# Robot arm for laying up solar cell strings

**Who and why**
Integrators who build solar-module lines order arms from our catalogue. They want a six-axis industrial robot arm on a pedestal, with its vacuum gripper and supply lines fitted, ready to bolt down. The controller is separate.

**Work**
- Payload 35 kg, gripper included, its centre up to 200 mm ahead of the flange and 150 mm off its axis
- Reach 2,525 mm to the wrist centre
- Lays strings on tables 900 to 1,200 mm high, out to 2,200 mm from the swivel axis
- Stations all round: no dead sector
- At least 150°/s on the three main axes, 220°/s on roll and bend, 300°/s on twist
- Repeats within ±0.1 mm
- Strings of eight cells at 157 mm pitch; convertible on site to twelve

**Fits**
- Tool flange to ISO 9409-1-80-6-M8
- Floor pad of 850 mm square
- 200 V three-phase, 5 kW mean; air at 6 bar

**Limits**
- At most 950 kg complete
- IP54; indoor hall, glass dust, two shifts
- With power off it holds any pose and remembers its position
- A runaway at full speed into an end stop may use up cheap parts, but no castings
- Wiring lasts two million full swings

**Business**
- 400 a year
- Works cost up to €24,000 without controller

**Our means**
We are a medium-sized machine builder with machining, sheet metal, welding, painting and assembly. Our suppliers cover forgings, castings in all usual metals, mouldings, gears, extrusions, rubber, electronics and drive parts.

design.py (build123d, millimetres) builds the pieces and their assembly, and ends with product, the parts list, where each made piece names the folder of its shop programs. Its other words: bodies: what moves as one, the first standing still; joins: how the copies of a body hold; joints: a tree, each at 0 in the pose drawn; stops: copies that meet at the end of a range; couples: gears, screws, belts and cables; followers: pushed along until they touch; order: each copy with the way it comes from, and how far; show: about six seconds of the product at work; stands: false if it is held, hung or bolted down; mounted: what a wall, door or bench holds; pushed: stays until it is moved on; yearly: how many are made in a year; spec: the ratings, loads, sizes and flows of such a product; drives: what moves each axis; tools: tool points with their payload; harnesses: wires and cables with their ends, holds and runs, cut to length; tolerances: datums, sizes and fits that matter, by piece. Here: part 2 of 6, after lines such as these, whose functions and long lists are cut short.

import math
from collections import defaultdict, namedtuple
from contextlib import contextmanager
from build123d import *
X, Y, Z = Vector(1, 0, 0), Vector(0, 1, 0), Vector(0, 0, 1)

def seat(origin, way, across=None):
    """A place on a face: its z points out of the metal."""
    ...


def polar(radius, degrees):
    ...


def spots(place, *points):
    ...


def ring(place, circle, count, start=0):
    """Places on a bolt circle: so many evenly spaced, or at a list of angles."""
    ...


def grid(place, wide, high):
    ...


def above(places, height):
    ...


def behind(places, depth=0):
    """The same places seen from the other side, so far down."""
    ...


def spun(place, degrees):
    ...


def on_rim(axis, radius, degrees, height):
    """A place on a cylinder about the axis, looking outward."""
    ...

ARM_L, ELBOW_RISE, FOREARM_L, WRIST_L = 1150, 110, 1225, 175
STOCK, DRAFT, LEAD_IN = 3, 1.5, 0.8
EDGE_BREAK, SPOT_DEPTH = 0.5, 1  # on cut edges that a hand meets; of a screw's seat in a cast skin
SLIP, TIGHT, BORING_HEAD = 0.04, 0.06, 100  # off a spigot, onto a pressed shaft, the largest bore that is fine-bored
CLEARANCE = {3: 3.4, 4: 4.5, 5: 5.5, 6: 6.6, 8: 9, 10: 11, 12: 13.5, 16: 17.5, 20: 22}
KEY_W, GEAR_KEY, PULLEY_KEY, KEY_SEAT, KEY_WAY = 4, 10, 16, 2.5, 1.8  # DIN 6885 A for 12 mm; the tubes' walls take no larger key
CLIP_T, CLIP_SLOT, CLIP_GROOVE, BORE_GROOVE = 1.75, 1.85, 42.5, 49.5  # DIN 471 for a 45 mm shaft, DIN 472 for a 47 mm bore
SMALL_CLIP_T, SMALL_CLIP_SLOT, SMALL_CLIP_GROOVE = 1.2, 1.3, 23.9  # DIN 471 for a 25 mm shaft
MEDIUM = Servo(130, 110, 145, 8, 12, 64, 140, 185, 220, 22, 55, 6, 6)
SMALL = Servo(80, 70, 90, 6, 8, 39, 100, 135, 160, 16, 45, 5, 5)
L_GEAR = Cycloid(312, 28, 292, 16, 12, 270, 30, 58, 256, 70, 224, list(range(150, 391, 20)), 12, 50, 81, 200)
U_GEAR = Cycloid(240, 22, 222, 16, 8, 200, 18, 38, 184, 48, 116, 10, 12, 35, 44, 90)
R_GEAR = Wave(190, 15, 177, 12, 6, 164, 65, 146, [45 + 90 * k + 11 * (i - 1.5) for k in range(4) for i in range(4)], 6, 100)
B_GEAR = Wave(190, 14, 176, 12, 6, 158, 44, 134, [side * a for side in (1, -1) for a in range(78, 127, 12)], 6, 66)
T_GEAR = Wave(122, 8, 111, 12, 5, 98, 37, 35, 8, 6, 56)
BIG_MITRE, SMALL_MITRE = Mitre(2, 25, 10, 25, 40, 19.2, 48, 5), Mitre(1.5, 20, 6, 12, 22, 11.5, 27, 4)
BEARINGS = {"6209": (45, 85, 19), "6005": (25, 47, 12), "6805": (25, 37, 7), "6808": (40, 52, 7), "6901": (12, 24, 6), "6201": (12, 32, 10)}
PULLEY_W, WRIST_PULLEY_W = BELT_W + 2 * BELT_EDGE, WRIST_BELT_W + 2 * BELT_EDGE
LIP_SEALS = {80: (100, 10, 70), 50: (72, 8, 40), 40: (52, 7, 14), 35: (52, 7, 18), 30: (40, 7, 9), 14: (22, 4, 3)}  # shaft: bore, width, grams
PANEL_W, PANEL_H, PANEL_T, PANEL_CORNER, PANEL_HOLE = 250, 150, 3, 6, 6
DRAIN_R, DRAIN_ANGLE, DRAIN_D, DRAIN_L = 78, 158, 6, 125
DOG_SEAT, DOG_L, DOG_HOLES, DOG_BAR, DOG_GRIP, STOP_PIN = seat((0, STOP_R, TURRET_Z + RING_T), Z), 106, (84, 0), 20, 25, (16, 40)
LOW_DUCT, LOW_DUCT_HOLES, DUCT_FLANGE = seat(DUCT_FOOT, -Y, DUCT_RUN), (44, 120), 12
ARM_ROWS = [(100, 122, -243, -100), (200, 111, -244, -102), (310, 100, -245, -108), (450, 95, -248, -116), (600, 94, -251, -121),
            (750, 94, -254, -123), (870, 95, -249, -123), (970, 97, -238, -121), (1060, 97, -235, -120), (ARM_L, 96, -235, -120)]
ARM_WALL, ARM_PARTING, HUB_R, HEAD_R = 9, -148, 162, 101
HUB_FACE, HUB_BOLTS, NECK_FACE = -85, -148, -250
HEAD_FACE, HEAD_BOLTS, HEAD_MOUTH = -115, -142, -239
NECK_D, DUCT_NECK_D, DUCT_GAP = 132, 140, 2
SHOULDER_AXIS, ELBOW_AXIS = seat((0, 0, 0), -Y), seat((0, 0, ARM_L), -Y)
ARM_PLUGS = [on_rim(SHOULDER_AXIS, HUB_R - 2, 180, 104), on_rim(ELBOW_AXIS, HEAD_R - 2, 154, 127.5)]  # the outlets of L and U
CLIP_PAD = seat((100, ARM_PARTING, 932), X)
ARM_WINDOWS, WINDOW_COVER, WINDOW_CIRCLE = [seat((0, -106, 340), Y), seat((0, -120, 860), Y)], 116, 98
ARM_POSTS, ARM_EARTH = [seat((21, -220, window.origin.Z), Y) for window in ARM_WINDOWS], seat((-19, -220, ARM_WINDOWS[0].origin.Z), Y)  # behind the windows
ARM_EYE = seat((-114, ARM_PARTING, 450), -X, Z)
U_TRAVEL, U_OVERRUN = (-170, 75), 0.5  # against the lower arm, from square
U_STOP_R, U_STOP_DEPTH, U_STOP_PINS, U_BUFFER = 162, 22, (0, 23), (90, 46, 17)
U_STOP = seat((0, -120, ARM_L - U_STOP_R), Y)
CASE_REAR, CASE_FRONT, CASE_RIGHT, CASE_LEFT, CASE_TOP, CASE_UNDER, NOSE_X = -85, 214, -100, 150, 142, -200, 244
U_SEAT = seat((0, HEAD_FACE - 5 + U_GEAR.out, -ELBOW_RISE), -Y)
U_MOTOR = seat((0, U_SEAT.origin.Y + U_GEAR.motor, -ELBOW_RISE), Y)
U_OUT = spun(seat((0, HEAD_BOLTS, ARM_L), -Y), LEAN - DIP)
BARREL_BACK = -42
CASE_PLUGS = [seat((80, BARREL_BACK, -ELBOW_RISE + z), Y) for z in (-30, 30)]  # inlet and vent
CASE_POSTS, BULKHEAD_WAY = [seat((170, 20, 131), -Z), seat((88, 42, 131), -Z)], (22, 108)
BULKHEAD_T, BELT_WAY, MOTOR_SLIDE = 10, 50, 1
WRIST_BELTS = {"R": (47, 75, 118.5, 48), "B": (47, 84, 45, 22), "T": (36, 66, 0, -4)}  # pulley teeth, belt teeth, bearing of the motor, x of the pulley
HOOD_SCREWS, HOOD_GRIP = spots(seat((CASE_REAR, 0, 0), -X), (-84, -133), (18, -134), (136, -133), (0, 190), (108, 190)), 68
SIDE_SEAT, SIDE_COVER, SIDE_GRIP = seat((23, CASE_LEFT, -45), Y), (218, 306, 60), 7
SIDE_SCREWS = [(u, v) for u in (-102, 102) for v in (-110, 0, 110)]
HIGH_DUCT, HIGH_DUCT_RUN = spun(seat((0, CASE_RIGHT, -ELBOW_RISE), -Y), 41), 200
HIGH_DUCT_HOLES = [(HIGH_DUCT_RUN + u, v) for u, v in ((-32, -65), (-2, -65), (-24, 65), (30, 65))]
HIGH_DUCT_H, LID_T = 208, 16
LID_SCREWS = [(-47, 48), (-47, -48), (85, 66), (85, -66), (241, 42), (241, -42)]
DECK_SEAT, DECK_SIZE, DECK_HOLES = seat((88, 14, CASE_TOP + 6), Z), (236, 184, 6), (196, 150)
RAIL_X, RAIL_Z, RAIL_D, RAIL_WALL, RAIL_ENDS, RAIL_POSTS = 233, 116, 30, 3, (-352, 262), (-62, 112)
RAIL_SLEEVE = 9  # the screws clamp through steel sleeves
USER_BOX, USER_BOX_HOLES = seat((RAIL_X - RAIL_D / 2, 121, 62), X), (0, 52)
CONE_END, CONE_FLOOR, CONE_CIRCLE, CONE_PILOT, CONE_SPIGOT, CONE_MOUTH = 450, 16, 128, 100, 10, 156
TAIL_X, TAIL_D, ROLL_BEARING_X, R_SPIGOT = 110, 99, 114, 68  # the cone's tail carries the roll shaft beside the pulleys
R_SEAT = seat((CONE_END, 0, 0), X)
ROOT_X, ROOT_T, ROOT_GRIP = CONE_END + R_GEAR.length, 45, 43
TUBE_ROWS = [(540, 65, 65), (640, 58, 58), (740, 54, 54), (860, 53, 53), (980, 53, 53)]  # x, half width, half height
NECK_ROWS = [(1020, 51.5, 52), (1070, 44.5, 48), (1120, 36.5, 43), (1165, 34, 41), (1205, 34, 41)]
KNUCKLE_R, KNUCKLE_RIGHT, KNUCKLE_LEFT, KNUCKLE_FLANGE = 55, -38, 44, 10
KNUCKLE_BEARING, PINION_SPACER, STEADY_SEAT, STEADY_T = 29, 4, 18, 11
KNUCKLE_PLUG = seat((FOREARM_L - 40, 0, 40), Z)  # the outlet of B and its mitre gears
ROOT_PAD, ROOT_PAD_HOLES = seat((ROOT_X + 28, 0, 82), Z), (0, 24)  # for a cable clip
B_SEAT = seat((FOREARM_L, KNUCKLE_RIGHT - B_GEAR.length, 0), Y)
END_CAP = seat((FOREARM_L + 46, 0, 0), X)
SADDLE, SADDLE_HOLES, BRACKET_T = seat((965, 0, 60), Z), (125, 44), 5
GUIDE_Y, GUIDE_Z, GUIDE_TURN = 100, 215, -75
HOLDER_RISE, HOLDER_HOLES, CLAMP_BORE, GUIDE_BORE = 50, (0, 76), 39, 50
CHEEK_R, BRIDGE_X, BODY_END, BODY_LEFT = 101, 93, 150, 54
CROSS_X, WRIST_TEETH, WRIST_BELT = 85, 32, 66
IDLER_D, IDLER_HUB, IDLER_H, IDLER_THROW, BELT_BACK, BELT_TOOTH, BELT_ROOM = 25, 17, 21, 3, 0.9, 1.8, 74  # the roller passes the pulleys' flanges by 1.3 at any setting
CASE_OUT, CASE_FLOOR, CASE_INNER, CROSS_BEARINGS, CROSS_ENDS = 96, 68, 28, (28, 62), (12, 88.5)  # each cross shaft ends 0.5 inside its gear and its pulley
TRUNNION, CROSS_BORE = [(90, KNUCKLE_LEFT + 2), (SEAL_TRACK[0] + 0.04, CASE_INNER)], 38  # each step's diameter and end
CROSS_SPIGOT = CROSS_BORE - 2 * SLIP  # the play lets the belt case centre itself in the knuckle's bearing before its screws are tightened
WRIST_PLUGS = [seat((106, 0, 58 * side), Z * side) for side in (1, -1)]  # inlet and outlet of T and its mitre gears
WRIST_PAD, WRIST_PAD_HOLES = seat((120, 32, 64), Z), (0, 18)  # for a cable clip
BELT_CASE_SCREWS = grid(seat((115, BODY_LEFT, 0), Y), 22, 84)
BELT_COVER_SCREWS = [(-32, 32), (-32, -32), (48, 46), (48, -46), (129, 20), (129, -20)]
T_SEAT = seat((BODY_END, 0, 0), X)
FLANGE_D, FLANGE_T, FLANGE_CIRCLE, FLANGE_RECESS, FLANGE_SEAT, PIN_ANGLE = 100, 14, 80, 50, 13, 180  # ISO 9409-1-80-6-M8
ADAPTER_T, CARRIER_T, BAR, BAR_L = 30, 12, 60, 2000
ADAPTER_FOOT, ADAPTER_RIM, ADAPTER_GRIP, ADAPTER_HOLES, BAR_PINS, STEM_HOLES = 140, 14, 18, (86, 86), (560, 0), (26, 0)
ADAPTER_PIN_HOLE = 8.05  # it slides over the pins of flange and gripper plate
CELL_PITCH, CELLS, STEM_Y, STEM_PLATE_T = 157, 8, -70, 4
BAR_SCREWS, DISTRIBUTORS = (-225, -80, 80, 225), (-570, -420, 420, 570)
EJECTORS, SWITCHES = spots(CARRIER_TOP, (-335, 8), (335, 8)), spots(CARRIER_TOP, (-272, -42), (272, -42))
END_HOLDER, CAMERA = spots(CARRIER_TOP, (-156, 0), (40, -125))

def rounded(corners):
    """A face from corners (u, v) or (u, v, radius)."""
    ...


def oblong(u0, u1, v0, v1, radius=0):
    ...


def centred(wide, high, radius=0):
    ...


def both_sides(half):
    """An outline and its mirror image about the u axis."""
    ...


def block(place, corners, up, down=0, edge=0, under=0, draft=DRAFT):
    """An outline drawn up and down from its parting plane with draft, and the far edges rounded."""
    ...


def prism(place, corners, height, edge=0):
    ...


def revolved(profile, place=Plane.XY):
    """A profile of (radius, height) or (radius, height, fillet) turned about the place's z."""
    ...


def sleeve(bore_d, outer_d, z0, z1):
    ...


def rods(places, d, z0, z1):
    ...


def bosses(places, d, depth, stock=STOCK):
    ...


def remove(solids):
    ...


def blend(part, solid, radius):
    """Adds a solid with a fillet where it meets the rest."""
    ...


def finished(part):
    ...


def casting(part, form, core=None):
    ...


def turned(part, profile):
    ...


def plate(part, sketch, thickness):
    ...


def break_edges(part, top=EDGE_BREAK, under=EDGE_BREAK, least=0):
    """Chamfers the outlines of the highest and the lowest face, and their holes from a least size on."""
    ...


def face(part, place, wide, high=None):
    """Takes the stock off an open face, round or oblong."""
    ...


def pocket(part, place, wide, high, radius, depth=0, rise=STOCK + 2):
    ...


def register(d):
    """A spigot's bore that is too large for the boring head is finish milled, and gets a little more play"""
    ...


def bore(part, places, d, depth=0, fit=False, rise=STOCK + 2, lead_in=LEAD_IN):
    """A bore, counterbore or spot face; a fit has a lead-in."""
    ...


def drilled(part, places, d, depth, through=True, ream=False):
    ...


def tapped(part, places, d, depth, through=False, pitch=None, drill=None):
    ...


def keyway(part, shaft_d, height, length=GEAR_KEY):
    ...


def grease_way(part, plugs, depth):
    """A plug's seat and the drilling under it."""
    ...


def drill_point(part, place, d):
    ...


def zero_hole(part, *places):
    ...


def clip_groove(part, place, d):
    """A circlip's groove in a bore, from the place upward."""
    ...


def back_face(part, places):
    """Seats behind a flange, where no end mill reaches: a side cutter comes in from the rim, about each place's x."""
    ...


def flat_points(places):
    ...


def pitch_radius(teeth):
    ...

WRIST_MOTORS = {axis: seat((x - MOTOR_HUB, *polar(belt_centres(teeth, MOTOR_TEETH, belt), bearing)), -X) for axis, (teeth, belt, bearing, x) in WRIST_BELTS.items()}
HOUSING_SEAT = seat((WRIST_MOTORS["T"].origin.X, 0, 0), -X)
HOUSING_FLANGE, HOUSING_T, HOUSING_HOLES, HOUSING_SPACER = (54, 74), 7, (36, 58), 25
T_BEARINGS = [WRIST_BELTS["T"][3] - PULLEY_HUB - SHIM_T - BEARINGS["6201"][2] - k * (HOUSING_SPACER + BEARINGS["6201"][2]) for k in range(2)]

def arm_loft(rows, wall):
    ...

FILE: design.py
def make_lower_arm():
    shoulder, elbow, parting = seat((0, 0, 0), Y), seat((0, 0, ARM_L), Y), seat((0, ARM_PARTING, 0), -Y)
    with BuildPart() as form:
        add(arm_loft(ARM_ROWS, 0))
        add(revolved([(0, HUB_FACE + STOCK), (HUB_R - 1, HUB_FACE + STOCK), (HUB_R + 1, ARM_PARTING), (HUB_R, -175, 8), (0, -175)], shoulder))
        remove(revolved([(0, HUB_BOLTS - 2), (136, HUB_BOLTS - 2, 8), (141, -260), (0, -260)], shoulder))
        blend(form, block(seat((0, -140, 0), -Y), [(-72, -72, 71), (72, -72, 71), (72, 175, 20), (-72, 175, 20)], 101, edge=12), 3)
        add(bosses(seat((0, NECK_FACE, 0), -Y), NECK_D, 40))
        add(revolved([(0, HEAD_FACE + STOCK), (HEAD_R - 1, HEAD_FACE + STOCK), (HEAD_R + 0.5, ARM_PARTING), (HEAD_R - 1.5, HEAD_MOUTH + 2, 12), (80, HEAD_MOUTH + 2), (79, HEAD_MOUTH - STOCK), (0, HEAD_MOUTH - STOCK)], elbow))
        blend(form, block(parting, [(95, 148, 8), (139, 148, 8), (150, 159, 8), (150, 172, 8), (95, 172, 8)], 72, 97, 3, 3), 3)  # front stop lug; its flat meets the buffer squarely
        add(block(parting, [(84, 118, 6), (139, 150, 6), (148, 160, 6), (148, 171, 6), (104, 215, 6), (84, 215, 6)], 4, 62, 2, 2))  # its gusset
        add(block(parting, oblong(-126, -98, 212, 266, 6), 80, 42, 2, 2, draft=1))  # rear stop pad, from wall to wall
        add(block(spots(parting, (0, ARM_EYE.origin.Z))[0], oblong(ARM_EYE.origin.X - STOCK, -80, -24, 24, 4), 22, 22, 2, 2))
        add(block(parting, oblong(80, 100, 910, 954, 6), 40, 34, 2, 2))  # pad for a cable clip
        add(block(seat((0, -250, 782), -Y), centred(96, 36, 6), 7, edge=2))  # pad for the type plate
        add(bosses(ARM_WINDOWS, WINDOW_COVER + 4, 20) + [block(U_STOP.offset(-6), centred(44, 54, 12), 6)])
    with BuildPart() as core:
        add(arm_loft([(152, 114, -243, -101)] + ARM_ROWS[1:], ARM_WALL))
        remove(bosses(ARM_POSTS, 18, 24, 0) + bosses(ARM_EARTH, 18, 24) + [block(behind(U_STOP, 4)[0], centred(44, 54, 12), U_STOP_DEPTH - 4, edge=4)])
        add(block(seat((0, -128, 0), -Y), [(-54, -54, 53), (54, -54, 53), (54, 190, 20), (-54, 190, 20)], 102, edge=8))
        add(rods(shoulder, 96, -290, -200))
        add(revolved([(0, HEAD_BOLTS - 3), (89, HEAD_BOLTS - 3, 6), (89, -223, 6), (66, -223), (66, -280), (0, -280)], elbow))
        remove(rods(elbow, 200, HEAD_BOLTS - 3, -100))
        add(rods(ARM_WINDOWS, 78, -30, 35))
        add(revolved([(0, -116), (95, -116, 12), (100, -60), (0, -60)], shoulder))
    with BuildPart() as p:
        casting(p, form.part, core.part)
        bore(p, shoulder.offset(HUB_FACE), 2 * HUB_R + 8)
        bore(p, shoulder.offset(HUB_FACE), register(L_GEAR.carrier), 5, fit=True)
        hub_bolts = ring(seat((0, HUB_BOLTS, 0), -Y), L_GEAR.out_circle, L_GEAR.out_holes)
        bore(p, hub_bolts, 22)
        drilled(p, behind(hub_bolts, HUB_FACE - 5 - HUB_BOLTS), CLEARANCE[12], HUB_FACE - 3 - HUB_BOLTS)
        face(p, elbow.offset(HEAD_FACE), 2 * HEAD_R + 4)
        bore(p, elbow.offset(HEAD_FACE), register(U_GEAR.carrier), 5, fit=True)
        face(p, seat((0, NECK_FACE, 0), -Y), 140)
        face(p, seat((0, HEAD_MOUTH, ARM_L), -Y), 166)
        bore(p, U_OUT, 138, rise=HEAD_BOLTS - HEAD_MOUTH + 1)
        drilled(p, behind(ring(U_OUT, U_GEAR.out_circle, U_GEAR.out_holes), HEAD_FACE - 5 - HEAD_BOLTS), CLEARANCE[12], HEAD_FACE - 2 - HEAD_BOLTS)
        bore(p, elbow.offset(HEAD_FACE - 5), 84, 7)
        grease_way(p, ARM_PLUGS[0], 70)
        grease_way(p, ARM_PLUGS[1], 12)
        drilled(p, ARM_PLUGS[1], DRAIN_D, 64, through=False)
        drill_point(p, ARM_PLUGS[1].offset(-64), DRAIN_D)
        bore(p, ARM_EARTH, 34)
        tapped(p, ARM_POSTS + [ARM_EARTH], 6, 14)
        pocket(p, seat(ARM_EYE.origin + Vector(-16, -23, 0), Y), 32, 76, 11, rise=50)
        tapped(p, ARM_EYE, 16, 30, through=True)
        tapped(p, grid(CLIP_PAD, 48, 0), 5, 7)
        drilled(p, grid(U_STOP, *U_STOP_PINS), STOP_PIN[0] - TIGHT / 2, U_STOP_DEPTH, ream=True)
        zero_hole(p, on_rim(SHOULDER_AXIS, HUB_R, 160, 100), on_rim(ELBOW_AXIS, HEAD_R, 180, 135))
        for window in ARM_WINDOWS:
            bore(p, window, WINDOW_COVER + 8)
            tapped(p, ring(window, WINDOW_CIRCLE, 4, 45), 5, 16, through=True)
        return finished(p)


def make_window_cover():
    with BuildPart() as p:
        with BuildSketch(mode=Mode.PRIVATE) as s:
            Circle(WINDOW_COVER / 2)
            with PolarLocations(WINDOW_CIRCLE / 2, 4, 45):
                Circle(PANEL_HOLE / 2, mode=Mode.SUBTRACT)
        plate(p, s.sketch, PANEL_T)
        return finished(p)


# ---- Elbow
def duct_outline(inset=0):
    return both_sides([(HIGH_DUCT_RUN + 54 - inset, 55 - inset, 24 - inset), (160, 55 - inset, 40), (98, 74 - inset, 40), (-75 + inset, 74 - inset, 71 - inset)])


def make_elbow_duct():
    """Takes the harness from the elbow's axis round the lower arm's head into the casing."""
    top, mouth, cross = Plane.XY.offset(HIGH_DUCT_H), CASE_RIGHT - HEAD_MOUTH + DUCT_GAP, seat((HIGH_DUCT_RUN, 0, 0), Z)
    leg = behind(cross, -170)[0]
    with BuildPart() as form:
        add(block(behind(top, -STOCK)[0], duct_outline(), 62, edge=10))
        blend(form, block(leg, [(-51, -52, 20), (51, -52, 20), (51, 52, 20), (-51, 52, 42)], 165, draft=0.6), 2)  # its round corner clears the lower arm while the buffer is crushed
        add(bosses(seat((0, 0, mouth), -Z), DUCT_NECK_D, 16))
        add(block(cross.offset(-STOCK), [(-52, -76, 12), (12, -76, 12), (52, -44, 16), (52, 76, 12), (-52, 76, 12)], DUCT_FLANGE + STOCK))
    with BuildPart() as core:
        add(block(behind(top, -30)[0], duct_outline(5), 83, edge=6))
        add(block(leg, [(-45, -46, 14), (45, -46, 14), (45, 46, 14), (-45, 46, 36)], 200, draft=0.6))  # drafted like the leg, for an even wall
        remove([revolved([(0, -36), (8, -24), (8, 40), (0, 40)], at) for at in spots(top, *LID_SCREWS)])
        add(rods(Plane.XY, 112, mouth - 30, mouth + 30))
    with BuildPart() as p:
        casting(p, form.part, core.part)
        face(p, spots(top, (90, 0))[0], 340, 160)
        tapped(p, spots(top, *LID_SCREWS), 5, 12)
        face(p, behind(cross)[0], 110, 160)
        face(p, seat((0, 0, mouth), -Z), 148)
        drilled(p, behind(spots(Plane.XY, *HIGH_DUCT_HOLES)), CLEARANCE[8], DUCT_FLANGE)
        return finished(p)


def make_duct_lid():
    screws = spots(Plane.XY.offset(6), *LID_SCREWS)
    with BuildPart() as form:
        add(block(Plane.XY.offset(-STOCK), duct_outline(), LID_T + STOCK, edge=10))
        remove(block(Plane.XY.offset(-STOCK), both_sides([(230, 36, 14), (158, 36, 30), (96, 50, 30), (-52, 50, 48)]), LID_T + STOCK - 6, edge=6))
    with BuildPart() as p:
        casting(p, form.part)
        face(p, seat((90, 0, 0), -Z), 340, 160)
        bore(p, screws, 24, rise=LID_T)
        drilled(p, screws, CLEARANCE[5], 6)
        return finished(p)


def make_elbow_casing():
    side, axis, nose, rear = seat((0, 0, 0), -Y), seat((0, 0, -ELBOW_RISE), Y), seat((NOSE_X, 0, 0), X), CASE_REAR - STOCK
    rail_pads = [seat((USER_BOX.origin.X, y, RAIL_Z), X) for y in RAIL_POSTS]
    duct_screws, port = spots(HIGH_DUCT, *HIGH_DUCT_HOLES), spots(HIGH_DUCT, (HIGH_DUCT_RUN, 0))[0]
    barrel = [(134, HEAD_FACE), (135.5, BARREL_BACK - 15, 6), (114, BARREL_BACK), (0, BARREL_BACK)]
    with BuildPart() as form:
        add(block(side, [(rear - 40, CASE_TOP + 2, 24), (CASE_FRONT + 2, CASE_TOP + 2, 24), (CASE_FRONT + 2, -92, 24), (168, -112, 20), (156, CASE_UNDER - 3, 30), (rear - 40, CASE_UNDER - 3, 24)], -CASE_RIGHT - 2, CASE_LEFT + STOCK, 16, 4, draft=1))
        remove(prism(seat((rear, 0, 0), -X), centred(500, 500), 60))
        add(revolved([(0, HEAD_FACE)] + barrel, axis))
        blend(form, revolved([(0, -60), (97, -60), (97, -28), (96.4, STOCK), (0, STOCK)], nose), 4)
        add(block(port.offset(-24), [(-55, -79, 14), (14, -79, 14), (55, -46, 18), (55, 79, 14), (-55, 79, 14)], 24 + STOCK))
        add(bosses(grid(DECK_SEAT, *DECK_HOLES), 22, 14) + bosses(rail_pads, 22, 14))
        add(block(USER_BOX.offset(-14), centred(44, 70, 8), 14 + STOCK))
        for limit, way_on in zip(U_TRAVEL, (-1, 1)):  # two lugs meet the lower arm's stop
            lug = spun(seat((0, 0, -ELBOW_RISE), -Y), limit - 90 + way_on * U_OVERRUN)
            near, tip = U_BUFFER[0] / 2 - 2, U_STOP_R + U_BUFFER[1] / 2 + 4  # the draft takes 2 off them
            add(block(lug, [(u, way_on * v, 6) for u, v in ((112, near), (tip, near), (tip, near + 27), (90, near + 42))], -HEAD_FACE, edge=2, draft=1))
    with BuildPart() as core:
        add(block(side, [(rear - 40, CASE_TOP - 7, 16), (CASE_FRONT - 14, CASE_TOP - 7, 16), (CASE_FRONT - 14, -86, 16), (160, -104, 20), (148, CASE_UNDER + 6, 22), (rear - 40, CASE_UNDER + 6, 16)], 90, CASE_LEFT - 14, 8, 8, draft=0.5))
        remove(revolved([(0, -125), (134, -125)] + barrel, axis))
        remove(block(U_MOTOR.offset(-16), centred(134, 134, 32), 16 + STOCK))
        r_web, b_web, t_web = (seat((motor.origin.X - 2, 0, 0), X) for motor in WRIST_MOTORS.values())
        remove([prism(r_web, [(-110, 12), (-51, 12), (4, 58), (4, 160), (-110, 160)], BULKHEAD_T + 2), prism(b_web, oblong(-2, 160, 35, 160), BULKHEAD_T + 2), prism(t_web, oblong(-110, 160, -39, 41), BULKHEAD_T + 2)])
        remove([prism(b_web, oblong(-2, 4, 62, 160), 30), prism(t_web, oblong(-2, 160, 35, 41), 30)])  # two ribs join the bulkhead's steps
        remove(prism(seat((rear, 0, 0), X), oblong(-110, -28, -210, 14), 10))  # closes the casing where the hood clears the barrel
        remove([revolved([(0, -42), (8, -26), (8, 60), (0, 60)], at) for at in HOOD_SCREWS])
        remove(rods(duct_screws, 20, -22, 0) + rods(grid(DECK_SEAT, *DECK_HOLES), 20, -21, 0))
        remove([prism(behind(at)[0], oblong(-10, CASE_FRONT - at.origin.X, -10, 10, 9), 6) for at in CASE_POSTS])  # the tie posts' ribs are fed from the front wall
        add(prism(SIDE_SEAT.offset(-15), centred(188, 276, 14), 50))
        add(revolved([(0, -150), (117, -150), (118, -75), (97, -75), (97, BARREL_BACK - 6, 3), (17, BARREL_BACK - 6), (17, 0), (0, 0)], axis))
        add(rods(nose, CONE_PILOT - 6, -60, 40) + rods(port, 80, -30, 30))
        add(rods(list(WRIST_MOTORS.values()), SMALL.spigot - 6, -14, 4) + rods(spots(b_web, BULKHEAD_WAY), 32, -2, 14))
        add(rods(t_web, BELT_WAY - 2 * STOCK, -2, 14))  # the belts pass the shafts' end here, before the bearing housing goes in
    with BuildPart() as p:
        casting(p, form.part, core.part)
        face(p, seat((0, HEAD_FACE + 3, -ELBOW_RISE), -Y), 274)
        bore(p, U_SEAT, U_GEAR.flange + 2, rise=42)
        bore(p, U_SEAT, register(U_GEAR.body), U_GEAR.rear + 1, fit=True)
        tapped(p, ring(U_SEAT, U_GEAR.circle, U_GEAR.count), 8, 20)
        pocket(p, port, 114, 162, 12)
        tapped(p, duct_screws, 8, 15)
        face(p, seat((60, CASE_LEFT, -30), Y), 330, 360)
        tapped(p, spots(SIDE_SEAT, *SIDE_SCREWS), 5, 11)
        bore(p, U_MOTOR, register(MEDIUM.spigot), 5, fit=True, lead_in=0)  # deburred by hand: no chamfer mill reaches it
        pocket(p, U_MOTOR, 135, 135, 32)
        bore(p, U_MOTOR.offset(-5), 52, 9, fit=True)
        bore(p, U_MOTOR.offset(-14), 40, 11)
        tapped(p, ring(U_MOTOR, MEDIUM.circle, 4, 45), 8, 15)
        tapped(p, CASE_PLUGS, 10, 6, through=True, pitch=1)
        pocket(p, seat((CASE_REAR, 25, 80), -X), 280, 160, 11)
        pocket(p, seat((CASE_REAR, 64, -100), -X), 202, 240, 11)
        tapped(p, HOOD_SCREWS, 6, 15)
        for motor in WRIST_MOTORS.values():  # each motor's spigot slides in a slot along its belt
            pocket(p, motor, 84, 84, 10.5)
            pocket(p, seat(motor.origin, -X, Vector(0, motor.origin.Y, motor.origin.Z)), SMALL.spigot + 0.2 + 2 * MOTOR_SLIDE, SMALL.spigot + 0.2, SMALL.spigot / 2, 4, rise=0.5)
            tapped(p, ring(motor, SMALL.circle, 4, 45), 5, BULKHEAD_T, through=True)
        pocket(p, spots(HOUSING_SEAT, (2, 0))[0], HOUSING_FLANGE[0] + 5, HOUSING_FLANGE[1] + 12, 10.5)
        tapped(p, grid(HOUSING_SEAT, *HOUSING_HOLES), 5, BULKHEAD_T, through=True)
        tapped(p, behind(CASE_POSTS, 13), 6, 13, through=True)
        face(p, nose, 200)
        bore(p, nose, CONE_PILOT, 46, fit=True)
        bore(p, behind(HOUSING_SEAT, BULKHEAD_T), BELT_WAY, BULKHEAD_T + STOCK, fit=True, lead_in=0)  # bored through the nose, in line with its pilot
        tapped(p, ring(nose, CONE_CIRCLE, 12, 15), 10, 25, drill=48)
        bore(p, rail_pads, 26)
        tapped(p, rail_pads, 6, 12)
        pocket(p, USER_BOX, 50, 76, 11)
        tapped(p, grid(USER_BOX, *USER_BOX_HOLES), 5, 11)
        bore(p, USER_BOX, 36, 28)
        bore(p, grid(DECK_SEAT, *DECK_HOLES), 26)
        tapped(p, grid(DECK_SEAT, *DECK_HOLES), 6, 12)
        zero_hole(p, on_rim(behind(axis)[0], 134.5, 180, 105))
        return finished(p)


def make_motor_hood():
    axis, side = seat((0, 0, -ELBOW_RISE), Y), seat((0, 0, 0), -Y)

    def skin(wall):
        top, under = CASE_TOP + 2 - wall, CASE_UNDER - 3 + wall
        corners = [(-40, top + 1, 22), (-172 + wall / 2, top - 3, 34 - wall), (-228 + wall, 76 - wall / 2, 34 - wall), (-260 + wall, -85, 44 - wall), (-170 + wall / 2, under + 5, 44 - wall), (-40, under - 1, 22)]
        body = block(side, corners, -CASE_RIGHT - 2 - wall, CASE_LEFT - wall, 16 - wall, 16 - wall, draft=1)
        return body.cut(revolved([(0, -120), (143 + wall, -120), (143 + wall, -35 + wall, 6 + wall), (0, -35 + wall)], axis))

    with BuildPart() as form:
        add(skin(0))
        remove(prism(seat((CASE_REAR + STOCK, 0, 0), X), centred(500, 500), 80))
    with BuildPart() as core:
        add(skin(5))
        remove([revolved([(0, -60), (10.5, -60), (10.5, 58), (12.5, 64), (12.5, 140), (0, 140)], at) for at in HOOD_SCREWS])
    with BuildPart() as p:
        casting(p, form.part, core.part)
        face(p, seat((CASE_REAR, 25, -30), X), 270, 370)
        for half in (HOOD_SCREWS[::2], HOOD_SCREWS[1::2]):
            bore(p, above(half, HOOD_GRIP), 20, rise=70)
        drilled(p, behind(HOOD_SCREWS, STOCK), 7.5, HOOD_GRIP + 32)
        return finished(p)


def make_side_cover():
    long, high, deep = SIDE_COVER
    bottom = Plane.XY.offset(-STOCK)
    with BuildPart() as form:
        add(block(bottom, centred(long, high, 26), SIDE_GRIP + SPOT_DEPTH + STOCK))
        add(block(bottom, centred(long - 26, high - 12, 26), deep + STOCK, edge=14, draft=3))
        remove(block(bottom, centred(long - 36, high - 22, 21), deep + STOCK - 5, edge=9, draft=3))
    with BuildPart() as p:
        casting(p, form.part)
        face(p, seat((0, 0, 0), -Z), long + 4, high + 4)
        seats = spots(Plane.XY.offset(SIDE_GRIP), *SIDE_SCREWS)
        bore(p, seats, 11)
        drilled(p, behind(seats, SIDE_GRIP), CLEARANCE[5], SIDE_GRIP + SPOT_DEPTH)
        return finished(p)


SENSOR_BOX, VALVE_BLOCK, DECK_HOLDER = (20, -68), (-8, 36), (92, 18)
SENSOR_HOLES, VALVE_HOLES = (118, 0), (84, 60)


def make_equipment_plate():
    long, wide, thick = DECK_SIZE
    box, valves, holder = spots(Plane.XY.offset(thick), SENSOR_BOX, VALVE_BLOCK, DECK_HOLDER)
    with BuildPart() as p:
        with BuildSketch(mode=Mode.PRIVATE) as s:
            RectangleRounded(long, wide, 8)
            with GridLocations(*DECK_HOLES, 2, 2):
                Circle(3.5, mode=Mode.SUBTRACT)
        plate(p, s.sketch, thick)
        tapped(p, grid(box, *SENSOR_HOLES) + grid(valves, *VALVE_HOLES), 5, thick, through=True)
        tapped(p, grid(holder, *HOLDER_HOLES), 6, thick, through=True)
        return finished(p)


def make_guard_rail():
    """Keeps the conduit off the elbow."""
    with BuildPart() as p:
        with BuildSketch(Plane.XY.offset(RAIL_ENDS[0])):
            Circle(RAIL_D / 2)
            Circle(RAIL_D / 2 - RAIL_WALL, mode=Mode.SUBTRACT)
        extrude(amount=RAIL_ENDS[1] - RAIL_ENDS[0])
        drilled(p, [seat((RAIL_D / 2, 0, y), X) for y in RAIL_POSTS], RAIL_SLEEVE, RAIL_D)
        return finished(p)


# ---- Forearm
CONE_SEATS = ring(Plane.XY.offset(CONE_FLOOR), CONE_CIRCLE, 12, 15)
CONE_PLUG = on_rim(Plane.XY, 94, 90, 154)


def cone_tail():
    """The turned outside of the tail and the pilot, from the free end on."""
    end, r, pilot = TAIL_X - NOSE_X, TAIL_D / 2, (CONE_PILOT - SLIP) / 2
    return [(r - LEAD_IN, end), (r, end + LEAD_IN), (r, -CONE_SPIGOT - 2), (pilot, -CONE_SPIGOT), (pilot, 0)]


def make_root_cone():
    """The tail's core narrows in a long funnel, which leads the roll shaft's bearing into its seat from the front."""
    long, end, (_, seat_d, seat_w) = CONE_END - NOSE_X, TAIL_X - NOSE_X, BEARINGS["6209"]
    front, rear = Plane.XY.offset(long), seat((0, 0, end), -Z)
    with BuildPart() as p:
        casting(p, revolved([(0, end - STOCK), (TAIL_D / 2 + 2, end - STOCK), (TAIL_D / 2 + 4.5, -STOCK), (99, -STOCK), (94.5, long + STOCK), (0, long + STOCK)]),
                revolved([(0, end - 40), (39.5, end - 40), (40, end + 15), (44.5, end + 33), (44.5, CONE_FLOOR + 2), (89, CONE_FLOOR + 2, 8), (86, long - 40, 10), (75, long - 24), (75, long + 6), (74, long + 40), (0, long + 40)]))
        face(p, rear, 110)
        remove(revolved([(cone_tail()[0][0], end - 1), (102, end - 1), (102, 0)] + cone_tail()[::-1]))
        face(p, front, 196)
        bore(p, front, CONE_MOUTH, 30, fit=True)
        bore(p, rear, seat_d, seat_w + 8, fit=True)
        bore(p, CONE_SEATS, 22)
        drilled(p, behind(CONE_SEATS, CONE_FLOOR), CLEARANCE[10], CONE_FLOOR)
        tapped(p, ring(front, R_GEAR.circle, R_GEAR.count, 15), 6, 17)
        tapped(p, CONE_PLUG.offset(2), 10, 11, through=True, pitch=1)
        zero_hole(p, on_rim(Plane.XY, 95, 270, long - 12))
        return finished(p)


def forearm_loft(rows):
    return Solid.make_loft([Wire([Edge.make_ellipse(high + 0.01, wide, seat((x, 0, 0), X, -Z))]) for x, wide, high in rows])


def make_forearm():
    line, knuckle, root = seat((0, 0, 0), X), seat((FOREARM_L, 0, 0), Y), seat((ROOT_X, 0, 0), -X)
    right, left, flange = behind(knuckle, -KNUCKLE_RIGHT)[0], knuckle.offset(KNUCKLE_LEFT), KNUCKLE_RIGHT + KNUCKLE_FLANGE
    mouth, seal_d = FOREARM_L - BIG_MITRE.mount, LIP_SEALS[B_FRONT_D][0]
    with BuildPart() as form:
        add([forearm_loft(TUBE_ROWS), forearm_loft(TUBE_ROWS[-1:] + NECK_ROWS)])
        add(revolved([(0, ROOT_X - STOCK), (83, ROOT_X - STOCK), (82, ROOT_X + ROOT_T, 2), (0, ROOT_X + ROOT_T)], line))
        for turn in range(0, 360, 90):  # four ribs run out into the tube
            blend(form, Solid.make_loft([(spun(line.offset(x), turn) * rounded(oblong(25, high, -half, half, radius))).outer_wire() for x, high, half, radius in ((ROOT_X + 8, 85, 25, 12), (580, 82, 24, 13), (670, 67, 19, 13), (770, 50, 12, 10))]), 3)
        add(revolved([(0, KNUCKLE_RIGHT - STOCK), (76, KNUCKLE_RIGHT - STOCK), (76, flange), (KNUCKLE_R, flange), (KNUCKLE_R, KNUCKLE_LEFT + STOCK, 8), (0, KNUCKLE_LEFT + STOCK)], knuckle))
        add(bosses(KNUCKLE_PLUG.offset(2), 16, 8))
        remove(prism(line.offset(FOREARM_L + KNUCKLE_R + 1), centred(200, 200), 30))
        blend(form, [block(at.offset(-28), centred(22, 66, 10), 28 + STOCK) for at in grid(SADDLE, SADDLE_HOLES[0], 0)], 4)
    with BuildPart() as core:
        add(revolved([(0, ROOT_X - 50), (47, ROOT_X - 50), (47, 550), (54, 575), (47, 740), (46, 980), (45, 1020), (37, 1070), (27, 1125), (27, mouth - 36), (17.5, mouth - 28), (17.5, mouth - 14), (21, mouth - 13), (21, mouth + 3), (24.5, mouth + 3), (24.5, FOREARM_L + 100), (0, FOREARM_L + 100)], line))
        add(revolved([(0, -70), (30, -70), (30, -28), (37, -28), (37, 26), (21, 26), (21, 70), (0, 70)], knuckle))
    with BuildPart() as p:
        casting(p, form.part, core.part)
        face(p, root, 172)
        bore(p, root, R_GEAR.pilot, STEADY_SEAT, fit=True)
        drilled(p, behind(ring(R_SEAT.offset(R_GEAR.length), R_GEAR.out_circle, R_GEAR.out_holes)), CLEARANCE[6], ROOT_T)
        back_face(p, [spun(root.offset(-ROOT_GRIP), turn) for turn in range(45, 360, 90)])
        face(p, right, 156)
        bore(p, right, B_GEAR.pilot, 11, fit=True)
        drilled(p, ring(right, B_GEAR.out_circle, B_GEAR.out_holes), CLEARANCE[6], KNUCKLE_FLANGE)
        face(p, left, 112)
        bore(p, left, BEARINGS["6808"][1], KNUCKLE_LEFT - KNUCKLE_BEARING, fit=True)
        bore(p, knuckle.offset(KNUCKLE_BEARING), 48, 4)
        bore(p, END_CAP, 55, END_CAP.origin.X - mouth, rise=12)
        bore(p, line.offset(mouth), BEARINGS["6005"][1], mouth - B_SHOULDER, fit=True)
        bore(p, line.offset(B_SHOULDER), seal_d, 8, fit=True, lead_in=0)  # deburred by hand: no chamfer mill reaches it
        clip_groove(p, line.offset(mouth - PINION_SPACER), BORE_GROOVE)
        bore(p, KNUCKLE_PLUG.offset(2), 18, rise=8)
        grease_way(p, KNUCKLE_PLUG, 18)
        zero_hole(p, seat((ROOT_X + 25, 0, -85), -Z), seat((FOREARM_L, 34, KNUCKLE_R), Z))
        face(p, SADDLE, 160, 72)
        face(p, ROOT_PAD, 64, 56)
        tapped(p, grid(ROOT_PAD, *ROOT_PAD_HOLES), 5, 13)
        tapped(p, grid(SADDLE, *SADDLE_HOLES), 6, 12)
        return finished(p)


R_SHAFT = (WRIST_BELTS["R"][3], CONE_END - R_SPIGOT - 3)
B_SHAFT, B_JOINT = (WRIST_BELTS["B"][3] - 0.9, FOREARM_L - SMALL_MITRE.mount - 1), (531, 561)  # its two tubes overlap at the joint
B_MIDDLE = B_JOINT[0] - BEARINGS["6805"][2]  # the middle bearing lies between the front tube's end and a circlip
B_CLIP = B_MIDDLE - B_SHAFT[0] - SMALL_CLIP_SLOT
B_ROUNDS = [(24.98, 0, 36), (24.6, 36, B_CLIP - 4), (25.01, B_CLIP - 4, B_JOINT[1] - B_SHAFT[0])]  # diameter, from, to: the rear end g6, the relief, and the middle bearing's seat k6
T_SHAFT = (T_BEARINGS[1] - 0.2, FOREARM_L - SMALL_MITRE.front)  # the end washer seats on the shaft, and so can't load the thrust washers
R_TUBE, B_TUBE, B_FRONT_D, SPINDLE_D = (34, 45), (15, 25), 30, 12
B_SHOULDER = FOREARM_L - BIG_MITRE.mount - PINION_SPACER - BEARINGS["6005"][2]
NEEDLE_D, NEEDLE_W, KEY_INSET, T_LEAD_IN = 16, 14, 8, (0.5, 1.5)
CROSS_D, CROSS_COLLAR, CROSS_FLOAT = SPINDLE_D + 0.01, 14, 0.1  # k6; the collar is longer than the bearings' seats lie apart
CLIP_SEATS = (ROLL_BEARING_X - R_SHAFT[0] - CLIP_SLOT, ROLL_BEARING_X - R_SHAFT[0] + BEARINGS["6209"][2])  # each side of the floating bearing
PULLEY_KEYS = {axis: x + PULLEY_W / 2 for axis, (*_, x) in WRIST_BELTS.items()}


def shaft_profile(d, length, bore_d=0, lead_in=(0.5, 0.5)):
    deep, long = lead_in
    return [(bore_d / 2, 0), (d / 2 - deep, 0), (d / 2, long), (d / 2, length - long), (d / 2 - deep, length), (bore_d / 2, length)]


def make_roll_shaft():
    length, (_, seat_d, seat_w) = R_SHAFT[1] - R_SHAFT[0], BEARINGS["6805"]
    with BuildPart() as p:
        turned(p, [(seat_d / 2 + 0.5, 0)] + shaft_profile(R_TUBE[1], length, R_TUBE[0])[1:] + [(R_TUBE[0] / 2, seat_w), (seat_d / 2, seat_w), (seat_d / 2, 0.5)])
        remove([sleeve(CLIP_GROOVE, R_TUBE[1] + 2, z, z + CLIP_SLOT) for z in CLIP_SEATS])
        keyway(p, R_TUBE[1], PULLEY_KEYS["R"] - R_SHAFT[0], PULLEY_KEY)
        keyway(p, R_TUBE[1], length - KEY_INSET)
        return finished(p)


def needle_seat(part, places):
    drilled(part, places, NEEDLE_D - 0.02, NEEDLE_W + 1, through=False, ream=True)  # N6, for the drawn cups


def make_bend_shaft():
    """The rear tube. The middle bearing slides freely up to its seat. The needle bearing in the front end halves the twist shaft's span"""
    (rear, _, step), (relief, _, rise), (journal, _, length) = B_ROUNDS
    with BuildPart() as p:
        turned(p, shaft_profile(rear, length, B_TUBE[0])[:3] + [(rear / 2, step), (relief / 2, step), (relief / 2, rise), (journal / 2, rise)] + shaft_profile(journal, length, B_TUBE[0])[3:])
        remove(sleeve(SMALL_CLIP_GROOVE, journal + 2, B_CLIP, B_CLIP + SMALL_CLIP_SLOT))
        needle_seat(p, seat((0, 0, length), Z))
        keyway(p, B_TUBE[1], PULLEY_KEYS["B"] - B_SHAFT[0], PULLEY_KEY)
        return finished(p)


def make_bend_pinion_shaft():
    """The front tube: pressed over the rear one, with a shoulder for the pinion's bearing"""
    length, shoulder, lap = (x - B_JOINT[0] for x in (B_SHAFT[1], B_SHOULDER, B_JOINT[1]))
    r, (i, journal), socket = B_FRONT_D / 2, (d / 2 for d in B_TUBE), (B_TUBE[1] - 0.05) / 2
    with BuildPart() as p:
        turned(p, [(socket + 0.5, 0), (r - 0.8, 0), (r, 2), (r, shoulder), (journal, shoulder), (journal, length - 0.5), (journal - 0.5, length), (i, length), (i, lap), (socket, lap), (socket, 1.5)])
        needle_seat(p, seat((0, 0, length), Z))
        keyway(p, B_TUBE[1], length - KEY_INSET)
        return finished(p)


def make_twist_shaft():
    """Its ends are tapered, and it is lowered in upright, to find the needle bearings and open their lips. It would whirl at 4300 rpm, and runs to 2917"""
    length = T_SHAFT[1] - T_SHAFT[0]
    with BuildPart() as p:
        turned(p, shaft_profile(SPINDLE_D, length, lead_in=T_LEAD_IN))
        tapped(p, [Plane.XY.offset(length), seat((0, 0, 0), -Z)], 4, 9)
        keyway(p, SPINDLE_D, PULLEY_KEYS["T"] - T_SHAFT[0], PULLEY_KEY)
        keyway(p, SPINDLE_D, length - KEY_INSET)
        return finished(p)


def make_twist_bearing_housing():
    """Its two bearings take the T belt's 330 N, with 540 and 210 N, and float in the bore; the shaft slopes 0.4 mrad in them, and 0.3 in its needle bearings"""
    (wide, high), i, spigot = HOUSING_FLANGE, BEARINGS["6201"][1] / 2, (BELT_WAY - SLIP) / 2
    front, rear, rim = 0.5 - BULKHEAD_T, HOUSING_SEAT.origin.X - T_BEARINGS[1] + 1, high / 2 + 3
    with BuildPart() as p:
        turned(p, [(i + 0.5, front), (spigot - LEAD_IN, front), (spigot, front + LEAD_IN), (spigot, 0), (rim - 0.5, 0), (rim, 0.5), (rim, HOUSING_T - 0.5), (rim - 0.5, HOUSING_T),
                   (i + 5, HOUSING_T), (i + 5, rear - 0.5), (i + 4.5, rear), (i + LEAD_IN, rear), (i, rear - LEAD_IN), (i, front + 0.5)])
        add(prism(Plane.XY.offset(front), centred(wide, high, 10), rear - front), mode=Mode.INTERSECT)
        drilled(p, grid(Plane.XY.offset(HOUSING_T), *HOUSING_HOLES), CLEARANCE[5], HOUSING_T)
        return finished(p)

def make_steady_ring():
    """Carries the bend shaft's middle bearing in the forearm's root; the outer ring floats in it"""
    r, i = (R_GEAR.pilot + TIGHT) / 2, BEARINGS["6805"][1] / 2
    with BuildPart() as p:
        turned(p, [(i + 0.5, 0), (r - 0.5, 0), (r, 0.5), (r, STEADY_T - 1.5), (r - LEAD_IN, STEADY_T), (i + 0.5, STEADY_T), (i, STEADY_T - 0.5), (i, 0.5)])
        return finished(p)


BRACKET_WEB, BRACKET_NECK, BRACKET_FOOT, BRACKET_HEAD, BRACKET_HOLE, BRACKET_BEND = 50, (0, 94), (-80, -36), 84, 7, 8


def make_conduit_bracket():
    """A foot on the forearm, a web, and a shelf for the conduit's guide."""
    t, r, high, (x0, x1), web = BRACKET_T, BRACKET_BEND, GUIDE_Z - SADDLE.origin.Z, BRACKET_NECK, BRACKET_WEB
    with BuildPart() as p:
        with BuildSketch():
            add(rounded(oblong(BRACKET_FOOT[0], x1, BRACKET_FOOT[1], -BRACKET_FOOT[1])))
        extrude(amount=t)
        add(prism(seat((x0, 0, 0), X), [(0, 0), (web + t, 0, r + t), (web + t, high - t, r), (web + BRACKET_HEAD, high - t), (web + BRACKET_HEAD, high), (web, high, r + t), (web, t, r), (0, t)], x1 - x0))
        remove(rods(grid(Plane.XY, *SADDLE_HOLES), BRACKET_HOLE, 0, t))
        remove(rods(grid(GUIDE_SEAT, *HOLDER_HOLES), BRACKET_HOLE, -t, 0))
        return finished(p)


GUIDE_SEAT = spun(seat((sum(BRACKET_NECK) / 2, GUIDE_Y + 4, GUIDE_Z - SADDLE.origin.Z), Z), GUIDE_TURN)


# ---- Wrist
CHEEK_HOLES = ring(seat((0, B_SEAT.origin.Y + B_GEAR.thick, 0), -Y), B_GEAR.circle, B_GEAR.count, 75)  # the first eight lie clear of the bridge


def make_wrist_body():
    axis, line, cross = seat((0, 0, 0), Y), seat((0, 0, 0), X), seat((CROSS_X, BODY_LEFT, 0), Y)
    outer, inner = B_SEAT.origin.Y, KNUCKLE_RIGHT - 2
    cheek = seat((0, outer, 0), -Y)
    with BuildPart() as form:
        add(revolved([(0, outer - STOCK), (CHEEK_R, outer - STOCK), (CHEEK_R + 1, inner, 5), (0, inner)], axis))
        rows = [(BRIDGE_X, -80, 56, 54, 10), (108, -77, 56, 58, 26), (124, -69, 56, 61, 44), (142, -64, 56, 62, 56)]
        add(Solid.make_loft([(line.offset(x) * rounded([(y0, -half, radius), (0, -half - 1.5), (y1, -half, 12), (y1, half, 12), (0, half + 1.5), (y0, half, radius)])).outer_wire() for x, y0, y1, half, radius in rows]))
        add(block(seat((0, inner - 1, 0), -Y), both_sides([(112, 44, 8), (50, 82, 8)]), 38, edge=6))
        add(revolved([(0, 87), (24, 87, 4), (24, 112), (58, 112), (62, 134), (62, BODY_END + STOCK), (0, BODY_END + STOCK)], line))
        add(revolved([(0, -66), (25, -66, 10), (25, 2), (0, 2)], cross))
        add(bosses(above(WRIST_PLUGS, 2), 17, 10, 0) + [block(WRIST_PAD.offset(-8), centred(18, 34, 5), 8, edge=1.5)])
    with BuildPart() as core:
        add(rods(axis, B_GEAR.body - 2, -120, inner + 1))
        add(revolved([(0, 115), (46, 115), (46, 190), (0, 190)], line))
    with BuildPart() as p:
        casting(p, form.part, core.part)
        face(p, cheek, 2 * CHEEK_R + 4)
        bore(p, cheek, register(B_GEAR.flange), B_GEAR.thick, fit=True)
        bore(p, cheek.offset(-B_GEAR.thick), B_GEAR.body + 3, inner - outer - B_GEAR.thick + 1)
        tapped(p, CHEEK_HOLES[:8], 6, 17, drill=inner - outer - B_GEAR.thick + 1)
        tapped(p, CHEEK_HOLES[8:], 6, 17)
        face(p, T_SEAT, 128)
        bore(p, T_SEAT, T_GEAR.body, T_GEAR.length + 1, fit=True)
        bore(p, T_SEAT.offset(-T_GEAR.length - 1), 36, 18.5)
        tapped(p, ring(T_SEAT, T_GEAR.circle, T_GEAR.count, 15), 5, 10)
        pocket(p, seat((88, BODY_LEFT, 0), Y), 102, 150, 11, rise=10)
        bore(p, cross, CROSS_BORE, BODY_LEFT + 6, fit=True)
        tapped(p, BELT_CASE_SCREWS, 6, 12)
        tapped(p, grid(WRIST_PAD, *WRIST_PAD_HOLES), 4, 10)
        for plug in WRIST_PLUGS:
            grease_way(p, plug, 46)
        zero_hole(p, seat((138, 0, -63.5), -Z))
        return finished(p)


IDLER = seat((CROSS_X / 2, CASE_FLOOR, pitch_radius(WRIST_TEETH) - BELT_TOOTH - IDLER_D / 2 + IDLER_THROW), Y, -Z)  # inside the belt, which is never bent backward


def belt_case_outline():
    return both_sides([(138, 55, 14), (-56, 55, 44)])


def make_belt_case():
    """The left cheek: it carries both cross shafts, and stands on the forearm's support bearing."""
    axis, cross, out = seat((0, 0, 0), Y), seat((CROSS_X, 0, 0), Y), seat((0, CASE_OUT, 0), Y)
    with BuildPart() as p:
        add(prism(behind(out)[0], belt_case_outline(), CASE_OUT - BODY_LEFT))
        for d, y in TRUNNION:
            add(rods(axis, d, y, BODY_LEFT))
        add(rods(cross, CROSS_SPIGOT, CASE_INNER, BODY_LEFT))
        chamfer(p.edges().group_by(Axis.Y)[0], 0.5)
        for side in (out, behind(axis, -CASE_INNER)[0]):
            face(p, side, 300, 130)
        pocket(p, seat((CROSS_X / 2, CASE_OUT, 0), Y), CROSS_X + 62, BELT_ROOM, 26, CASE_OUT - CASE_FLOOR)
        shafts = [axis, cross]
        bore(p, above(shafts, CASE_FLOOR), BEARINGS["6901"][1], 6, fit=True)
        bore(p, behind(shafts, -CASE_INNER), BEARINGS["6901"][1], 6, fit=True)
        bore(p, above(shafts, CROSS_BEARINGS[1]), LIP_SEALS[CROSS_COLLAR][0], 5, fit=True, lead_in=0.3)
        drilled(p, above(shafts, CROSS_BEARINGS[1] - 5), 20, CROSS_BEARINGS[1] - 5 - CASE_INNER)
        bore(p, above(BELT_CASE_SCREWS, 20), 11, rise=CASE_OUT - BODY_LEFT)
        drilled(p, above(BELT_CASE_SCREWS, 20), CLEARANCE[6], 20)
        tapped(p, spots(out, *BELT_COVER_SCREWS), 4, 9)
        tapped(p, IDLER, 5, 10.5)
        zero_hole(p, seat((0, 64, 55), Z))
        return finished(p)


def make_belt_cover():
    with BuildPart() as p:
        with BuildSketch(mode=Mode.PRIVATE) as s:
            add(rounded(belt_case_outline()))
            with Locations(BELT_COVER_SCREWS):
                Circle(CLEARANCE[4] / 2, mode=Mode.SUBTRACT)
        plate(p, s.sketch, PANEL_T)
        return finished(p)


def make_cross_shaft():
    """A screw in each end clamps gear or pulley, shim and bearing against the collar, on which the lip seal runs"""
    length, low, high = (y - CROSS_ENDS[0] for y in (CROSS_ENDS[1], CROSS_BEARINGS[0] + BEARINGS["6901"][2], CROSS_BEARINGS[1] + CROSS_FLOAT))
    ends, r, collar = shaft_profile(CROSS_D, length), CROSS_D / 2, CROSS_COLLAR / 2
    with BuildPart() as p:
        turned(p, ends[:3] + [(r, low), (collar, low), (collar, high - 1), (collar - 0.3, high), (r, high)] + ends[3:])
        tapped(p, [Plane.XY.offset(length), seat((0, 0, 0), -Z)], 4, 9)
        keyway(p, SPINDLE_D, KEY_INSET)
        keyway(p, SPINDLE_D, length - WRIST_PULLEY_W / 2, PULLEY_KEY)
        return finished(p)


COVER_RIM, COVER_CROWN, LOZENGE_T, LOZENGE_AT, LOZENGE_HOLES = 6, 13, 6, (2, 26), (44, 0)


def make_cheek_cover():
    port = spots(Plane.XY.offset(COVER_CROWN), LOZENGE_AT)[0]
    with BuildPart() as p:
        turned(p, [(0, 0), (CHEEK_R - 3, 0), (CHEEK_R - 3, COVER_RIM - 1), (CHEEK_R - 4, COVER_RIM), (77, COVER_RIM), (71, COVER_CROWN), (0, COVER_CROWN)])
        drilled(p, ring(Plane.XY.offset(COVER_RIM), B_GEAR.circle, B_GEAR.count, 15), CLEARANCE[6], COVER_RIM)
        drilled(p, port, 12, COVER_CROWN)
        tapped(p, ring(Plane.XY.offset(COVER_RIM), B_GEAR.circle, 2, 90), 5, COVER_RIM, through=True)  # for jacking the cover off
        tapped(p, grid(port, *LOZENGE_HOLES), 4, 8.5)
        return finished(p)


def make_grease_port_plate():
    with BuildPart() as p:
        plate(p, rounded([(38, 0, 7), (0, 23, 12), (-38, 0, 7), (0, -23, 12)]), LOZENGE_T)
        drilled(p, grid(Plane.XY.offset(LOZENGE_T), *LOZENGE_HOLES), CLEARANCE[4], LOZENGE_T)
        tapped(p, Plane.XY.offset(LOZENGE_T), 10, LOZENGE_T, through=True, pitch=1)
        return finished(p)


def make_tool_flange():
    """ISO 9409-1-80-6-M8; the tool's face lies on z = 0."""
    r, hub, recess, tool = FLANGE_D / 2, (T_GEAR.pilot - SLIP) / 2, FLANGE_RECESS / 2, seat((0, 0, 0), -Z)
    with BuildPart() as p:
        turned(p, [(recess + LEAD_IN, 0), (r - 1, 0), (r, 1), (r, FLANGE_T - 0.5), (r - 0.5, FLANGE_T), (hub, FLANGE_T), (hub, FLANGE_T + 7.2), (hub - LEAD_IN, FLANGE_T + 8), (9, FLANGE_T + 8),
                   (9, FLANGE_SEAT), (23.5, FLANGE_SEAT), (23.5, 6), (recess, 6), (recess, LEAD_IN)])
        tapped(p, ring(tool, FLANGE_CIRCLE, 6, 30), 8, FLANGE_T, through=True)
        drilled(p, ring(tool, FLANGE_CIRCLE, 1, PIN_ANGLE), 8, FLANGE_T, ream=True)
        drilled(p, ring(tool.offset(-FLANGE_SEAT), T_GEAR.out_circle, T_GEAR.out_holes), CLEARANCE[6], FLANGE_T + 8 - FLANGE_SEAT)
        zero_hole(p, on_rim(Plane.XY, r, PIN_ANGLE + 180, FLANGE_T / 2))
        return finished(p)


# ---- Gripper
def make_tool_adapter():
    """A pilot and a pin on each side; the gripper comes off its foot as one, by four screws beside the bar."""
    r, foot, pilot, under, rim = FLANGE_D / 2, ADAPTER_FOOT / 2, (FLANGE_RECESS - SLIP) / 2, -ADAPTER_T, ADAPTER_RIM - ADAPTER_T
    bottom = seat((0, 0, under), -Z)
    with BuildPart() as p:
        turned(p, [(16, under - 5), (pilot - LEAD_IN, under - 5), (pilot, under - 4.2), (pilot, under), (foot - 1, under), (foot, under + 1), (foot, rim - 1), (foot - 1, rim), (r, rim),
                   (r, -1), (r - 1, 0), (pilot, 0), (pilot, 4.2), (pilot - LEAD_IN, 5), (16, 5)])
        bore(p, ring(bottom, FLANGE_CIRCLE, 6, 30), 15, ADAPTER_T - ADAPTER_GRIP, rise=0.5)
        drilled(p, ring(bottom, FLANGE_CIRCLE, 6, 30), CLEARANCE[8], ADAPTER_T)
        drilled(p, ring(bottom, FLANGE_CIRCLE, 1, PIN_ANGLE), ADAPTER_PIN_HOLE, ADAPTER_T, ream=True)
        tapped(p, grid(bottom, *ADAPTER_HOLES), 8, ADAPTER_RIM, through=True)
        return finished(p)


END_HOLDER_HOLES, EJECTOR_HOLES, SWITCH_HOLES, CAMERA_HOLES = (0, 92), (0, 62), (52, 0), (80, 30)


def make_gripper_plate():
    top = Plane.XY.offset(CARRIER_T)
    with BuildPart() as p:
        with BuildSketch(mode=Mode.PRIVATE) as s:
            add(rounded([(-380, -62, 10), (-25, -62, 10), (-25, -157, 8), (105, -157, 8), (105, -96, 8), (52, -96, 10), (52, -62, 10), (380, -62, 10), (380, 58, 10), (-380, 58, 10)]))
            Circle(FLANGE_RECESS / 2 - 2, mode=Mode.SUBTRACT)
        plate(p, s.sketch, CARRIER_T)
        break_edges(p, least=FLANGE_RECESS)
        bore(p, top, FLANGE_RECESS, CARRIER_T + 0.5, fit=True)
        drilled(p, ring(top, FLANGE_CIRCLE, 1, PIN_ANGLE) + grid(top, *BAR_PINS), 8 - TIGHT / 2, CARRIER_T, ream=True)
        drilled(p, grid(top, *ADAPTER_HOLES) + spots(top, *[(x, 0) for x in BAR_SCREWS]), CLEARANCE[8], CARRIER_T)
        drilled(p, spots(top, *flat_points(grid(CAMERA, *CAMERA_HOLES))), CLEARANCE[4], CARRIER_T)
        tapped(p, spots(top, *flat_points(grid(END_HOLDER, *END_HOLDER_HOLES))), 6, CARRIER_T, through=True)
        tapped(p, spots(top, *flat_points([h for at in EJECTORS for h in grid(at, *EJECTOR_HOLES)] + [h for at in SWITCHES for h in grid(at, *SWITCH_HOLES)])), 5, CARRIER_T, through=True)
        return finished(p)


SLOT_LIP = 4


def bar_section():
    """Outline and hollows of the profile: a T-slot of 8 mm in each face."""
    h = BAR / 2
    side = [(h - 2, -h), (h, 2 - h), (h, -4.1), (h - SLOT_LIP, -4.1), (h - SLOT_LIP, -10), (h - 9, -10), (h - 14, -5), (h - 14, 5), (h - 9, 10), (h - SLOT_LIP, 10), (h - SLOT_LIP, 4.1), (h, 4.1)]
    corner = [(h - 2.5, h - 2.5), (12.5, h - 2.5), (12.5, 20), (7, 14), (14, 7), (20, 12.5), (h - 2.5, 12.5)]

    def quarter(points, k):
        return [((z := complex(u, v) * 1j ** k).real, z.imag) for u, v in points]

    return [q for k in range(4) for q in quarter(side, k)], [quarter(corner, k) for k in range(4)] + [[polar(12.5, 22.5 + 45 * k) for k in range(8)]]


def make_gripper_bar():
    outline, hollows = bar_section()
    with BuildPart() as p:
        with BuildSketch(Plane.YZ):
            add(rounded(outline))
            remove([rounded(hollow) for hollow in hollows])
        extrude(amount=BAR_L / 2, both=True)
        return finished(p)


SCALE_L, SCALE_W, SCALE_T, TICK_STEP = 1980, 16, 1, 10
TICK_FOOT = 2 - SCALE_W / 2
TICKS = [(x, 9 if x % 50 == 0 else 5) for x in range(TICK_STEP - SCALE_L // 2, SCALE_L // 2, TICK_STEP)]


def make_scale_strip():
    """The stems are set to the cell pitch by it."""
    with BuildPart() as p:
        plate(p, rounded(centred(SCALE_L, SCALE_W, 1)), SCALE_T)
        break_edges(p, top=0.3, under=0)
        remove([Solid.make_box(0.2, long, 0.3, Plane((x - 0.1, TICK_FOOT, SCALE_T - 0.3))) for x, long in TICKS])
        return finished(p)


def make_stem_bracket():
    with BuildPart() as p:
        with BuildSketch(mode=Mode.PRIVATE) as s:
            add(rounded([(-26, 24, 4), (-26, STEM_Y + 14, 12), (0, STEM_Y - 28, 15), (26, STEM_Y + 14, 12), (26, 24, 4)]))
            with Locations(flat_points(grid(Plane.XY, *STEM_HOLES))):
                Circle(CLEARANCE[8] / 2, mode=Mode.SUBTRACT)
            with Locations((0, STEM_Y)):
                Circle(5.2, mode=Mode.SUBTRACT)
        plate(p, s.sketch, STEM_PLATE_T)
        return finished(p)
